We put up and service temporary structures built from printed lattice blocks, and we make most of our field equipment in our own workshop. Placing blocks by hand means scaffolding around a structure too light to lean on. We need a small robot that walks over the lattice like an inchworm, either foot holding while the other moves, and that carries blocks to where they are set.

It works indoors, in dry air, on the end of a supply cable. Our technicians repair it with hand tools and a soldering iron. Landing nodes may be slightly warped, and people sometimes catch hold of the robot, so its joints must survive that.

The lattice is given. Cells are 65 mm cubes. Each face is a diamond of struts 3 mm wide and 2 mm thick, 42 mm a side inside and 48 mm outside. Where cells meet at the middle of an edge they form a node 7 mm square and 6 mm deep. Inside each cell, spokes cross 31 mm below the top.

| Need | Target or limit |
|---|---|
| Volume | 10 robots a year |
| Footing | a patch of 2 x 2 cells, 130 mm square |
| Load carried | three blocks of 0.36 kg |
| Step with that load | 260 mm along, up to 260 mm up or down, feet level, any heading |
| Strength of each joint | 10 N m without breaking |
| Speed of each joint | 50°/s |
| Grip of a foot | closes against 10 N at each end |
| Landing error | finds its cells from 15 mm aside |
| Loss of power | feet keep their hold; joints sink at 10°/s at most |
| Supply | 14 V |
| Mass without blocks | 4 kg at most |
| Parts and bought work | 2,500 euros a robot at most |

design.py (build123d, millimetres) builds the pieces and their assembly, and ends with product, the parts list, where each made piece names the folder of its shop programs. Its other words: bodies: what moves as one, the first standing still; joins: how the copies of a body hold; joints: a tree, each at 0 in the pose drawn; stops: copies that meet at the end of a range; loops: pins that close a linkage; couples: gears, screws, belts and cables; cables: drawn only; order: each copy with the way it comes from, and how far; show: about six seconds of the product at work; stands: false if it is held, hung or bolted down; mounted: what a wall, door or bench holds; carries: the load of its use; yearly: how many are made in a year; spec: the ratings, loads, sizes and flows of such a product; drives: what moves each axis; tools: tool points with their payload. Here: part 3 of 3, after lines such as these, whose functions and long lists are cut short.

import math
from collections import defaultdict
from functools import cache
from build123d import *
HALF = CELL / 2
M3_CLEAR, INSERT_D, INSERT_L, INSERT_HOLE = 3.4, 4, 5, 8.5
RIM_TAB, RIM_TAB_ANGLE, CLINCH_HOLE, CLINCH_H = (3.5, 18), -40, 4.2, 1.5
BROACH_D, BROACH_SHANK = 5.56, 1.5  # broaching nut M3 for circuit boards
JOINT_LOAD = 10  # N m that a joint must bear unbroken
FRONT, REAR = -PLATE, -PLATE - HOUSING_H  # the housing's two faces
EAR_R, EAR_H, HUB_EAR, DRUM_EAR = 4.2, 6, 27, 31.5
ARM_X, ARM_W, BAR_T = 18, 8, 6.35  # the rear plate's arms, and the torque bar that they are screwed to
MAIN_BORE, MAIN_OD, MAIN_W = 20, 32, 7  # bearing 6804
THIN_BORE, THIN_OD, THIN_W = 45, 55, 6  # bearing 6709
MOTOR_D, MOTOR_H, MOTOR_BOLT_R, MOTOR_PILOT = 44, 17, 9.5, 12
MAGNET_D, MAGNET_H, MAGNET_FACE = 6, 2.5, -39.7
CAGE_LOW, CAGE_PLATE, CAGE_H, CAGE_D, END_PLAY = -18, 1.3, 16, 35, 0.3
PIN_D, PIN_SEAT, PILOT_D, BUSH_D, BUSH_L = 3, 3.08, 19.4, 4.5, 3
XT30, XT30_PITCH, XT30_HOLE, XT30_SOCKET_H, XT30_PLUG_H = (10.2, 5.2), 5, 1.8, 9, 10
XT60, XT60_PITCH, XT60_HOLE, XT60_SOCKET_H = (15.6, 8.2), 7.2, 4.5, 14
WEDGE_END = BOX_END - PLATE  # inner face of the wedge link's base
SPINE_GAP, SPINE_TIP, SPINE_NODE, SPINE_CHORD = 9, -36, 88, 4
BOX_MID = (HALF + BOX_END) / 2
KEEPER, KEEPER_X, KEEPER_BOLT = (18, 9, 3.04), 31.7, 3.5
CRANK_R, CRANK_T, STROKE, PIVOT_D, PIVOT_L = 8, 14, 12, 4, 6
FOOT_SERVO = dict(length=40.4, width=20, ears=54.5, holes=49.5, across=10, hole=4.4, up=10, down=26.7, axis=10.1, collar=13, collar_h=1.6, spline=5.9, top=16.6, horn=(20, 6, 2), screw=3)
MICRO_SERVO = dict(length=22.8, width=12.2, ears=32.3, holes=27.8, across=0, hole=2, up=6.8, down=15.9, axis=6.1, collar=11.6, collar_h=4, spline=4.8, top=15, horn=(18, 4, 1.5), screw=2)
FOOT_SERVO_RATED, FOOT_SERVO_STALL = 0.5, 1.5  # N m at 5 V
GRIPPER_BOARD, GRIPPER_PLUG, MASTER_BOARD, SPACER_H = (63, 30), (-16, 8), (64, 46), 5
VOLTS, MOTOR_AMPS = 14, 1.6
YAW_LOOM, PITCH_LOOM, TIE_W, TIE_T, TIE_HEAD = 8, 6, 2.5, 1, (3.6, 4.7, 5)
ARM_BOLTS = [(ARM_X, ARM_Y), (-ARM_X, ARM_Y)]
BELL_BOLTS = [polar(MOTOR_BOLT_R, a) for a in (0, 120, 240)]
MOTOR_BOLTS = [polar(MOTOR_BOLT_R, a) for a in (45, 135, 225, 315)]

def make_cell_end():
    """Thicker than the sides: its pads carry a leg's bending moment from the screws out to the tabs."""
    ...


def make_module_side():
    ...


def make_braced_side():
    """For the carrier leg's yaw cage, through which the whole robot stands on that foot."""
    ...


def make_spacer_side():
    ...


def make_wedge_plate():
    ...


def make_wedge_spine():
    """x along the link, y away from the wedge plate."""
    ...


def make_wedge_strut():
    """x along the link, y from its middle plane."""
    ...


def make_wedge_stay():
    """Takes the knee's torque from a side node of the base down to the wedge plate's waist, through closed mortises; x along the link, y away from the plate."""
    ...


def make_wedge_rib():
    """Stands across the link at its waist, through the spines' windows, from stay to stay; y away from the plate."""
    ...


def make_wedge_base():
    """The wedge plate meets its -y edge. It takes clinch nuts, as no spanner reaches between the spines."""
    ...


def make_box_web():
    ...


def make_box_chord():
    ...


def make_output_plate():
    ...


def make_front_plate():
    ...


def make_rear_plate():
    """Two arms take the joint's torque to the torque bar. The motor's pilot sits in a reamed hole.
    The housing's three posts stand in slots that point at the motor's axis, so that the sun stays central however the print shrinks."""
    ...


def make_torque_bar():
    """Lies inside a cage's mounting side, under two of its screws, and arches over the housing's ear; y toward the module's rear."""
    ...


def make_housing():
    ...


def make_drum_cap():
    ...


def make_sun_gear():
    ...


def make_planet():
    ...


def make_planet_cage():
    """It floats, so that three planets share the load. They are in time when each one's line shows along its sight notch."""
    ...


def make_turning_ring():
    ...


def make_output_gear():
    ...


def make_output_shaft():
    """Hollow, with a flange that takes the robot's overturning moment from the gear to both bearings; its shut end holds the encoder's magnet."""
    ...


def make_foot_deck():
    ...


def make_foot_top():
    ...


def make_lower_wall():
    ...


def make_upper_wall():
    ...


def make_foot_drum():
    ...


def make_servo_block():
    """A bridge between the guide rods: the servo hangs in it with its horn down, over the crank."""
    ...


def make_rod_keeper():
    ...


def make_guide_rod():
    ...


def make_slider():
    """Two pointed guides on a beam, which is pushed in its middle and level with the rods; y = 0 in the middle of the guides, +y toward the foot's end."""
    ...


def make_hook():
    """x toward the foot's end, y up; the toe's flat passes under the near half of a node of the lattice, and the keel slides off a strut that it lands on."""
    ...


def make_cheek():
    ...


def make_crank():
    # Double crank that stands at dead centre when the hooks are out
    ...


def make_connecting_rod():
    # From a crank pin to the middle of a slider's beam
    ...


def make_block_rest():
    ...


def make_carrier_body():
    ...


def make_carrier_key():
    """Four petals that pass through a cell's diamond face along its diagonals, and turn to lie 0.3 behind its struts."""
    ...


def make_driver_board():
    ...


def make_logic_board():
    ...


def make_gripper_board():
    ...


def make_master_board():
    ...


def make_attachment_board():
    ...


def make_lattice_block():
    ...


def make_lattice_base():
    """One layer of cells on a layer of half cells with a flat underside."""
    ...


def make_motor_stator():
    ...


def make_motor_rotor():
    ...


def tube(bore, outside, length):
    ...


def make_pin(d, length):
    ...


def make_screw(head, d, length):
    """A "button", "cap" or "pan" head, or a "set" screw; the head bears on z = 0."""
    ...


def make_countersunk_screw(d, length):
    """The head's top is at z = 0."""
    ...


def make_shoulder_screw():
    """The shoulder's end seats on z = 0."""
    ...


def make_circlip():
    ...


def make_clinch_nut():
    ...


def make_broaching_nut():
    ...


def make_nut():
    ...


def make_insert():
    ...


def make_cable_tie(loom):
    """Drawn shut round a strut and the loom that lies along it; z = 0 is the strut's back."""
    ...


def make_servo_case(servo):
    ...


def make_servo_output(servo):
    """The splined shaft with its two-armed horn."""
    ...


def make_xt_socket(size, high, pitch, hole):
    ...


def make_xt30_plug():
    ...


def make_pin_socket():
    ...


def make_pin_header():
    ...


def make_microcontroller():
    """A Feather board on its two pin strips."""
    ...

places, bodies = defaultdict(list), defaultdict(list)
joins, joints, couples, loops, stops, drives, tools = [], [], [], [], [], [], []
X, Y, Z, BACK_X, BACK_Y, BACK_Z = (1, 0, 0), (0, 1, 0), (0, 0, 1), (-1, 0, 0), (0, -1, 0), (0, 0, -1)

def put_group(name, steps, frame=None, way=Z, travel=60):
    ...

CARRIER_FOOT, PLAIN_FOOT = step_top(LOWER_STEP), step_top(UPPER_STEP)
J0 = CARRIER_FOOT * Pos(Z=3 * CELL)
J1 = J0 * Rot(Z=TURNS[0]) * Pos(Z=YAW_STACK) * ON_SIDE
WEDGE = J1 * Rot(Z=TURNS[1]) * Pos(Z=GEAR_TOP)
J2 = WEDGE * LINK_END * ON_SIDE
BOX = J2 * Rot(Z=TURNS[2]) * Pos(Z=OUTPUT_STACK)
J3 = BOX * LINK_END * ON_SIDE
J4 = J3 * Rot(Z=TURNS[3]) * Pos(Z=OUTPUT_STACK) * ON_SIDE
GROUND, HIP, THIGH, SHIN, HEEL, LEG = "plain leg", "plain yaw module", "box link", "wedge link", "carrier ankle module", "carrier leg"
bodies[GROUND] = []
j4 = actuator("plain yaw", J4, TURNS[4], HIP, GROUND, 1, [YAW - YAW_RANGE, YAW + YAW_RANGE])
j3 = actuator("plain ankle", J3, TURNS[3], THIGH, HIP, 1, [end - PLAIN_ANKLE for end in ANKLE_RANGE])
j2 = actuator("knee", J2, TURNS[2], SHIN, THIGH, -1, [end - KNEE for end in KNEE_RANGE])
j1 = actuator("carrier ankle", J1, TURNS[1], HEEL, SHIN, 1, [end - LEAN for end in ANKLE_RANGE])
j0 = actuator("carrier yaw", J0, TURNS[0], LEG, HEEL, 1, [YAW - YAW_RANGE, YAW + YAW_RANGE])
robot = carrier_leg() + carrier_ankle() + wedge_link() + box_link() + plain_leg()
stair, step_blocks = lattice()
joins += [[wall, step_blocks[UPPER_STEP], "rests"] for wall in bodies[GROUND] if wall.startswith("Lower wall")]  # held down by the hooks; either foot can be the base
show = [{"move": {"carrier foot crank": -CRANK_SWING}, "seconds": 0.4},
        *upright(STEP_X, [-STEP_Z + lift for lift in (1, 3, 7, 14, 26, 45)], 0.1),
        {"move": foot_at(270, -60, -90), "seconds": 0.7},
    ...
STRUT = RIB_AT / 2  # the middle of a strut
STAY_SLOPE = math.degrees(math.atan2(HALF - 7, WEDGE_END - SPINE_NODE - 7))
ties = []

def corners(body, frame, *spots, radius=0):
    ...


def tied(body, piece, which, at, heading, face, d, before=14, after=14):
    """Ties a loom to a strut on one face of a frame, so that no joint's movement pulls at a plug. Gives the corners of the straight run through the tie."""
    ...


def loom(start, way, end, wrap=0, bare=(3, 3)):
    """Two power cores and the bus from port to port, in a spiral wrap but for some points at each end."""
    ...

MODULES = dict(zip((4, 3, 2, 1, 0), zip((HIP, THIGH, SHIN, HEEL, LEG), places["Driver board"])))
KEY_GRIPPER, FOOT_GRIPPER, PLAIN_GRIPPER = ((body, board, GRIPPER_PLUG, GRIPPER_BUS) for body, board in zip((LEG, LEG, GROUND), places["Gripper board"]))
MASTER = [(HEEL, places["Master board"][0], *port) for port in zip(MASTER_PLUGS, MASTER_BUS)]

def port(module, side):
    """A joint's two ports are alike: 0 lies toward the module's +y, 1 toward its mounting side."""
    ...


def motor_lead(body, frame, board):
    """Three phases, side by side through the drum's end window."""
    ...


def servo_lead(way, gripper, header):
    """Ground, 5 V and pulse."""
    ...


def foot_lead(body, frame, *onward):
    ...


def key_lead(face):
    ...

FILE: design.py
# Rails: 14 V (24 at most), 10 A from the tether (unplugged here) at the master board's XT60, through its fuse and the stop transistor, which cuts every drive;
#   on each logic board 5 V, 0.2 A and on each driver board 3.3 V, 50 mA and 5 V, 30 mA for its relay; on each gripper board 5 V, 3 A; on the master board 3.3 V, 0.5 A.
# Stop: a closed loop from the master board's stop socket along the tether to a latching button at the supply, in series with the board's own switch. Commands come by Wi-Fi.
# The looms carry 14 V (XT30, 15 A) and the I2C bus from board to board, in two branches:
#   master - carrier ankle - carrier yaw - key and foot gripper boards (3.7 A in a step, 6.4 at most); master - knee - plain ankle - plain yaw - gripper board (4.4 and 7.8 A).
# The carrier leg's two gripper boards share one plug of the yaw joint, by a lead that forks at the plug. Between its two ties each loom has slack for its joint's range.
# Each motor (1.6 A steady): the DRV8313 of its own driver board, which a shunt limits to 2.35 A, by a three-core lead through the drum's end window. A relay shorts it when the rail is cut.
# Each encoder, shunt and thermistor: on the driver board, read by the logic board over the pin strips. There are no holding brakes, foot sensors or fans.
# Each foot servo (2 A) and key servo (0.8 A): a header of the nearest gripper board, by its own three-core lead.
cables = [
    *loom(MASTER[0], corners(HEEL, J1, (20, 70, -72), (56, 36, -76), radius=14), port(1, 0)),
    *loom(port(1, 1), tied(HEEL, "Cell end", 0, (STRUT, -STRUT), 225, -1, YAW_LOOM, 14, 34) + corners(HEEL, J1, (-4, -44, -140), radius=40) + corners(LEG, J0, (50, 160, -46), (6, 90, -74), radius=34)
          + tied(LEG, "Braced side", 2, (-STRUT - 4.2, -STRUT + 4.2), 135, 1, YAW_LOOM, 28, 12) + corners(LEG, J0, (54, 40, -66)), port(0, 0), YAW_LOOM, (4, 6)),
    *loom(port(0, 1), corners(LEG, J0, (35, -32, -76), (12, -20, -117)), KEY_GRIPPER),
    *loom(port(0, 1), corners(LEG, J0, (35, -32, -76), (8, -14, -110)), FOOT_GRIPPER),
    *loom(MASTER[1], corners(HEEL, J1, (-44, 62, -40)) + tied(HEEL, "Module side", 1, (-STRUT, -STRUT), 315, 1, PITCH_LOOM, 14, 24) + corners(HEEL, J1, (-44, -32, -98), (-58, -36, -8), radius=20)
          + corners(SHIN, WEDGE, (30, 56, 12), radius=20) + tied(SHIN, "Wedge stay", 0, ((SPINE_NODE + WEDGE_END + 1) / 2, (HALF + 1) / 2), STAY_SLOPE, -1, PITCH_LOOM, 25, 12) + corners(SHIN, WEDGE, (134, 50, 46), (140, 54, 76), radius=14),
          port(2, 1), PITCH_LOOM, (6, 9)),
    *loom(port(2, 0), corners(SHIN, J2, (58, 42, -78), (4, 41, -81), radius=20) + tied(SHIN, "Cell end", 0, (-STRUT, STRUT), 225, -1, PITCH_LOOM, 14, 38)
          + corners(None, J2, (-44, -40, -54), (-60, -22, 10))
          + corners(THIGH, BOX, (5, 48, 30), radius=20) + tied(THIGH, "Box chord", 0, (BOX_MID, 0), 0, 1, PITCH_LOOM, 40, 20) + corners(THIGH, BOX, (142, 54, 76), radius=20), port(3, 1), PITCH_LOOM, (4, 6)),
    *loom(port(3, 0), corners(THIGH, J3, (40, 44, -80), (18, 46, -80)) + tied(THIGH, "Cell end", 3, (STRUT, STRUT), 315, -1, PITCH_LOOM, 22, 16) + corners(THIGH, J3, (56, -18, -122), (74, -48, -90), radius=22)
          + corners(None, J3, (76, -48, -20)) + corners(HIP, J4, (72, -40, -92), radius=26) + tied(HIP, "Cell end", 0, (STRUT, STRUT), 135, -1, PITCH_LOOM, 24, 18) + corners(HIP, J4, (22, 44, -79), (52, 26, -77)),
          port(4, 0), PITCH_LOOM, (8, 8)),
    *loom(port(4, 1), corners(HIP, J4, (-20, -20, -93)) + tied(HIP, "Module side", 1, (-STRUT, -STRUT), 135, 1, YAW_LOOM, 44, 16) + corners(HIP, J4, (-70, 104, -30), radius=50)
          + corners(None, J4, (-76, 124, 20)) + corners(GROUND, PLAIN_FOOT, (-104, -76, 190), radius=40) + tied(GROUND, "Spacer side", 2, (8, 0), 180, 1, YAW_LOOM, 30, 12)
          + corners(GROUND, PLAIN_FOOT, (-38, 13, 178), (-5, 10, 177)), PLAIN_GRIPPER, YAW_LOOM, (5, 8)),
    *[core for (body, board), frame in zip(MODULES.values(), (J4, J3, J2, J1, J0)) for core in motor_lead(body, frame, board)],
    *servo_lead(foot_lead(LEG, CARRIER_FOOT, (4, -6, 79.6), (4, -20, 79.6), (4, -20, 104)), FOOT_GRIPPER, 0),
    *servo_lead(foot_lead(GROUND, PLAIN_FOOT, (4, -8, 92), (24, -22, 108), (12, -26, 128), (-6, 4, 140), (4, -4, 185)), PLAIN_GRIPPER, 0),
    *[core for face, header in zip(places["Carrier body"], (1, 0, 2)) for core in servo_lead(key_lead(face), KEY_GRIPPER, header)],
]

order = robot + [{"put": ties, "in_place": "tied"}] + put_group("stair", stair, Pos(), BACK_Z, 40)

if __name__ == "__main__":
    def copies(piece, shape):
        return [place * shape for place in places[piece]]

    assembly = Compound(children=[
        *copies("Cell end", make_cell_end()),  # Cell end
        *copies("Module side", make_module_side()),  # Module side
        *copies("Braced side", make_braced_side()),  # Braced side
        *copies("Spacer side", make_spacer_side()),  # Spacer side
        *copies("Wedge plate", make_wedge_plate()),  # Wedge plate
        *copies("Wedge spine", make_wedge_spine()),  # Wedge spine
        *copies("Wedge strut", make_wedge_strut()),  # Wedge strut
        *copies("Wedge stay", make_wedge_stay()),  # Wedge stay
        *copies("Wedge rib", make_wedge_rib()),  # Wedge rib
        *copies("Wedge base", make_wedge_base()),  # Wedge base
        *copies("Box web", make_box_web()),  # Box web
        *copies("Box chord", make_box_chord()),  # Box chord
        *copies("Output plate", make_output_plate()),  # Output plate
        *copies("Front plate", make_front_plate()),  # Front plate
        *copies("Rear plate", make_rear_plate()),  # Rear plate
        *copies("Torque bar", make_torque_bar()),  # Torque bar
        *copies("Foot deck", make_foot_deck()),  # Foot deck
        *copies("Foot top", make_foot_top()),  # Foot top
        *copies("Hook", make_hook()),  # Hook
        *copies("Cheek", make_cheek()),  # Cheek
        *copies("Rod keeper", make_rod_keeper()),  # Rod keeper
        *copies("Guide rod", make_guide_rod()),  # Guide rod
        *copies("Housing", make_housing()),  # Housing
        *copies("Drum cap", make_drum_cap()),  # Drum cap
        *copies("Sun gear", make_sun_gear()),  # Sun gear
        *copies("Planet", make_planet()),  # Planet
        *copies("Planet cage", make_planet_cage()),  # Planet cage
        *copies("Turning ring", make_turning_ring()),  # Turning ring
        *copies("Output gear", make_output_gear()),  # Output gear
        *copies("Output shaft", make_output_shaft()),  # Output shaft
        *copies("Lower wall", make_lower_wall()),  # Lower wall
        *copies("Upper wall", make_upper_wall()),  # Upper wall
        *copies("Foot drum", make_foot_drum()),  # Foot drum
        *copies("Servo block", make_servo_block()),  # Servo block
        *copies("Slider", make_slider()),  # Slider
        *copies("Crank", make_crank()),  # Crank
        *copies("Connecting rod", make_connecting_rod()),  # Connecting rod
        *copies("Block rest", make_block_rest()),  # Block rest
        *copies("Carrier body", make_carrier_body()),  # Carrier body
        *copies("Carrier key", make_carrier_key()),  # Carrier key
        *copies("Driver board", make_driver_board()),  # Driver board
        *copies("Logic board", make_logic_board()),  # Logic board
        *copies("Gripper board", make_gripper_board()),  # Gripper board
        *copies("Master board", make_master_board()),  # Master board
        *copies("Attachment board", make_attachment_board()),  # Attachment board
        *copies("Lattice base", make_lattice_base()),  # Lattice base
        *copies("Lattice block", make_lattice_block()),  # Lattice block
        *copies("Motor stator", make_motor_stator()),  # Motor stator
        *copies("Motor rotor", make_motor_rotor()),  # Motor rotor
        *copies("XT30 plug", make_xt30_plug()),  # XT30 plug
        *copies("Pin socket", make_pin_socket()),  # Pin socket
        *copies("Pin header", make_pin_header()),  # Pin header
        *copies("Microcontroller", make_microcontroller()),  # Microcontroller
        *copies("Bearing 6804 outer ring", tube(MAIN_BORE + 3.8, MAIN_OD, MAIN_W)),  # Bearing 6804 outer ring
        *copies("Bearing 6804 inner ring", tube(MAIN_BORE, MAIN_BORE + 3.6, MAIN_W)),  # Bearing 6804 inner ring
        *copies("Bearing 6709 outer ring", tube(THIN_BORE + 3.2, THIN_OD, THIN_W)),  # Bearing 6709 outer ring
        *copies("Bearing 6709 inner ring", tube(THIN_BORE, THIN_BORE + 3, THIN_W)),  # Bearing 6709 inner ring
        *copies("Encoder magnet", tube(0, MAGNET_D, MAGNET_H)),  # Encoder magnet
        *copies("Planet pin", make_pin(PIN_D, CAGE_H)),  # Planet pin
        *copies("Planet bush", tube(PIN_D + 0.04, BUSH_D, BUSH_L)),  # Planet bush
        *copies("Shaft circlip", make_circlip()),  # Shaft circlip
        *copies("Shoulder screw", make_shoulder_screw()),  # Shoulder screw
        *copies("Board spacer", tube(3.2, 6, SPACER_H)),  # Board spacer
        *copies("Foot servo case", make_servo_case(FOOT_SERVO)),  # Foot servo case
        *copies("Foot servo output", make_servo_output(FOOT_SERVO)),  # Foot servo output
        *copies("Micro servo case", make_servo_case(MICRO_SERVO)),  # Micro servo case
        *copies("Micro servo output", make_servo_output(MICRO_SERVO)),  # Micro servo output
        *copies("XT30 socket", make_xt_socket(XT30, XT30_SOCKET_H, XT30_PITCH, XT30_HOLE)),  # XT30 socket
        *copies("XT60 socket", make_xt_socket(XT60, XT60_SOCKET_H, XT60_PITCH, XT60_HOLE)),  # XT60 socket
        *copies("Lock nut M3", make_nut()),  # Lock nut M3
        *copies("Clinch nut M3", make_clinch_nut()),  # Clinch nut M3
        *copies("Broaching nut M3", make_broaching_nut()),  # Broaching nut M3
        *copies("Insert M3", make_insert()),  # Insert M3
        *copies("Cable tie 6", make_cable_tie(PITCH_LOOM)),  # Cable tie 6
        *copies("Cable tie 8", make_cable_tie(YAW_LOOM)),  # Cable tie 8
        *copies("Screw M3x6", make_screw("button", 3, 6)),  # Screw M3x6
        *copies("Screw M3x8", make_screw("button", 3, 8)),  # Screw M3x8

        *copies("Screw M3x10", make_screw("button", 3, 10)),  # Screw M3x10
        *copies("Screw M3x12", make_screw("button", 3, 12)),  # Screw M3x12
        *copies("Screw M3x14", make_screw("button", 3, 14)),  # Screw M3x14
        *copies("Screw M3x16", make_screw("button", 3, 16)),  # Screw M3x16
        *copies("Screw M3x18", make_screw("button", 3, 18)),  # Screw M3x18
        *copies("Screw M3x20", make_screw("button", 3, 20)),  # Screw M3x20
        *copies("Cap screw M3x40", make_screw("cap", 3, 40)),  # Cap screw M3x40
        *copies("Screw M2.5x5", make_screw("button", 2.5, 5)),  # Screw M2.5x5
        *copies("Countersunk screw M3x8", make_countersunk_screw(3, 8)),  # Countersunk screw M3x8
        *copies("Countersunk screw M2x5", make_countersunk_screw(2, 5)),  # Countersunk screw M2x5
        *copies("Cap screw M2x8", make_screw("cap", 2, 8)),  # Cap screw M2x8
        *copies("Set screw M3x6", make_screw("set", 3, 6)),  # Set screw M3x6
        *copies("Tapping screw 2x8", make_screw("pan", 2, 8)),  # Tapping screw 2x8
        *copies("Tapping screw 2.2x6.5", make_screw("pan", 2.2, 6.5)),  # Tapping screw 2.2x6.5
        *copies("Tapping screw 2.2x13", make_screw("pan", 2.2, 13)),  # Tapping screw 2.2x13
        *copies("Tapping screw 2.9x13", make_screw("pan", 2.9, 13)),  # Tapping screw 2.9x13
    ])


def made(material, finish, *names, **more):
    return {name: {"folder": name.lower().replace(" ", "_"), "material": material, "finish": finish, **more} for name in names}


def unit(name, material, finish, grams, **more):
    return {"bought": name, "material": material, "finish": finish, "grams": grams, **more}


def tapped(d, pitch, spots, start, end):
    return [{"male": False, "d": d, "pitch": pitch, "from": [*at, start], "to": [*at, end]} for at in spots]


MOTOR = "brushless gimbal motor 4006, 44 x 17, hollow shaft, 14 V 1.6 A, 0.11 N m steady and 0.17 peak"
BIG_SERVO, SMALL_SERVO = "standard-size digital servo of 20 kg cm with two-armed horn, run at 5 V 2 A, 1.5 N m", "metal-geared micro servo with two-armed horn, 5 V 0.8 A, 0.18 N m"
THIN_BEARING = "thin section ball bearing 6709, 45 x 55 x 6"
SCREW_KINDS = {"Screw": "ISO7380", "Cap screw": "ISO4762", "Countersunk screw": "ISO10642", "Set screw": "ISO4026", "Tapping screw": "TAPPING"}

product = {
    "name": "Inchworm lattice assembly robot",
    "yearly": 10,
    "pieces": {
        **made("aluminium 6061-T6", "aluminium", "Cell end", "Module side", "Braced side", "Spacer side", "Wedge plate", "Wedge spine", "Wedge strut", "Wedge stay", "Wedge rib", "Wedge base",
               "Box web", "Box chord", "Output plate", "Front plate", "Rear plate", "Foot deck", "Foot top", "Hook", "Cheek"),
        **made("aluminium 6061-T6", "aluminium", "Torque bar",
               threads=[{"male": False, "d": 3, "pitch": 0.5, "from": [x, -HALF - REAR, BAR_T / 2], "to": [x, -HALF - REAR - EAR_H, BAR_T / 2]} for x, _ in ARM_BOLTS]),
        **made("aluminium 6061-T6", "black anodised", "Output shaft"),
        **made("aluminium 6061-T6", "aluminium", "Rod keeper", threads=tapped(3, 0.5, [(KEEPER_BOLT, 0), (-KEEPER_BOLT, 0)], KEEPER[2], 0)),
        **made("stainless steel 304", "stainless steel", "Guide rod"),
        **made("PA12", "black plastic", "Housing", "Drum cap", "Sun gear", "Planet", "Planet cage", "Turning ring", "Output gear", "Slider", "Crank", "Connecting rod", "Block rest", "Carrier body", "Carrier key"),
        **made("PETG", "#2b2c30 plastic", "Lower wall", "Upper wall", "Foot drum", "Servo block"),
        **made("FR4", "black plastic", "Driver board", "Logic board", "Gripper board", "Master board", "Attachment board"),
        "Lattice base": unit("work piece: octet lattice base of 2 x 2 cells, 65 mm pitch", "PLA", "black plastic", 135, prop=True),
        "Lattice block": unit("work piece: octet lattice block of 2 x 2 x 2 cells, 65 mm pitch", "PLA", "black plastic", 180, prop=True),
        "Motor stator": unit(MOTOR, "copper on silicon steel", "black anodised", 43, threads=tapped(2.5, 0.45, MOTOR_BOLTS, 0, 4)),
        "Motor rotor": unit(MOTOR, "aluminium and steel", "dark grey anodised", 29, threads=tapped(2, 0.4, BELL_BOLTS, MOTOR_H, MOTOR_H - 3.6)),
        "Foot servo case": unit(BIG_SERVO, "pa6, glass-filled", "black plastic", 58),
        "Foot servo output": unit(BIG_SERVO, "brass", "brass", 3, threads=tapped(3, 0.5, [(0, 0)], FOOT_SERVO["top"], FOOT_SERVO["top"] - 6.5)),
        "Micro servo case": unit(SMALL_SERVO, "pa6, glass-filled", "black plastic", 12.5),
        "Micro servo output": unit(SMALL_SERVO, "brass", "brass", 1, threads=tapped(2, 0.4, [(0, 0)], MICRO_SERVO["top"], MICRO_SERVO["top"] - 6.5)),
        "Bearing 6804 outer ring": {"bought": "BEARING 6804"},
        "Bearing 6804 inner ring": {"bought": "BEARING 6804"},
        "Bearing 6709 outer ring": unit(THIN_BEARING, "bearing steel", "ground steel", 15),
        "Bearing 6709 inner ring": unit(THIN_BEARING, "bearing steel", "ground steel", 10),
        "Encoder magnet": unit("diametrically magnetised disc magnet 6 x 2.5", "neodymium", "nickel", 0.5),
        "Microcontroller": unit("Feather M0 microcontroller board, 5 V 0.2 W", "FR4", "#3a3d4a plastic", 6),
        "Pin socket": unit("socket connector, 15 ways with one plugged, 2.54 mm pitch", "brass contacts in PBT", "black plastic", 1),
        "Pin header": unit("pin header connector, 15 ways with one pin left out, 2.54 mm pitch", "brass contacts in PBT", "black plastic", 0.8),
        "XT30 socket": unit("XT30 board socket, 2 poles, 15 A", "PA6", "#f2c81e plastic", 0.8),
        "XT30 plug": unit("XT30 cable plug, 2 poles, 15 A", "PA6", "#f2c81e plastic", 1),
        "XT60 socket": unit("XT60 board socket, 2 poles, 30 A", "PA6", "#f2c81e plastic", 3.5),
        "Board spacer": unit("aluminium round spacer M3 x 5, plain, outside 6", "aluminium", "plain aluminium", 0.27),
        **{f"Cable tie {d}": unit("cable tie 2.5 x 100, nylon, 80 N", "pa66", "black plastic", 0.3, flexible=True) for d in (PITCH_LOOM, YAW_LOOM)},
        "Planet pin": {"bought": f"ISO2338 {PIN_D}x{CAGE_H}"},
        "Planet bush": unit("wrapped composite bush 3 x 4.5 x 3", "mild steel strip with sintered bronze and PTFE lining", "tin-plated steel", 0.2),
        "Shaft circlip": unit("shaft circlip DIN 471 20 x 1.2, groove 19 x 1.3", "spring steel", "blackened spring steel", 1.3),
        "Shoulder screw": unit("shoulder screw 4 x 6, M3, 12.9", "alloy steel 12.9", "blackened steel", 1.7, threads=[{"male": True, "d": 3, "pitch": 0.5, "from": [0, 0, 0], "to": [0, 0, -7]}]),
        "Clinch nut M3": {"bought": "CLINCH M3"},
        "Broaching nut M3": unit("knurled broaching nut M3 for circuit boards, type KF2", "steel", "tin-plated steel", 0.3, threads=tapped(3, 0.5, [(0, 0)], CLINCH_H, -BROACH_SHANK)),
        "Lock nut M3": {"bought": "ISO10511 M3", "finish": "stainless steel"},
        "Insert M3": {"bought": f"INSERT M3x{INSERT_L}"},
        **{name: {"bought": f"{SCREW_KINDS[kind]} {size}", "finish": "stainless steel"} for name in places for kind, _, size in [name.rpartition(" ")] if kind in SCREW_KINDS},
    },
    "bodies": dict(bodies),
    "joins": joins,
    "joints": joints,
    "couples": couples,
    "loops": loops,
    "stops": stops,
    "drives": drives,
    "tools": tools,
    "cables": cables,
    "order": order,
    "show": show,
    "stands": False,  # it holds on to the lattice by its hooks
    "mounted": [copy for copy in bodies[GROUND] if copy.startswith("Lattice base")],
    "carries": [{"on": [tool["on"]], "newtons": round(9.81 * tool["payload_kg"], 1), "at": tool["at"]} for tool in tools],
    "spec": {
        "grams": 3100,
        "volts": VOLTS,
        "loads": [{"joint": "plain ankle", "newton_metres": JOINT_LOAD}],  # the hardest worked of five equal joints
        "work": [{"drive": f"{name} foot crank", "by": "motor", "out": f"{name} foot far hooks", "travel": STROKE, "newtons": 10, "rated": 1000 * FOOT_SERVO_RATED} for name in ("carrier", "plain")],
    },
}
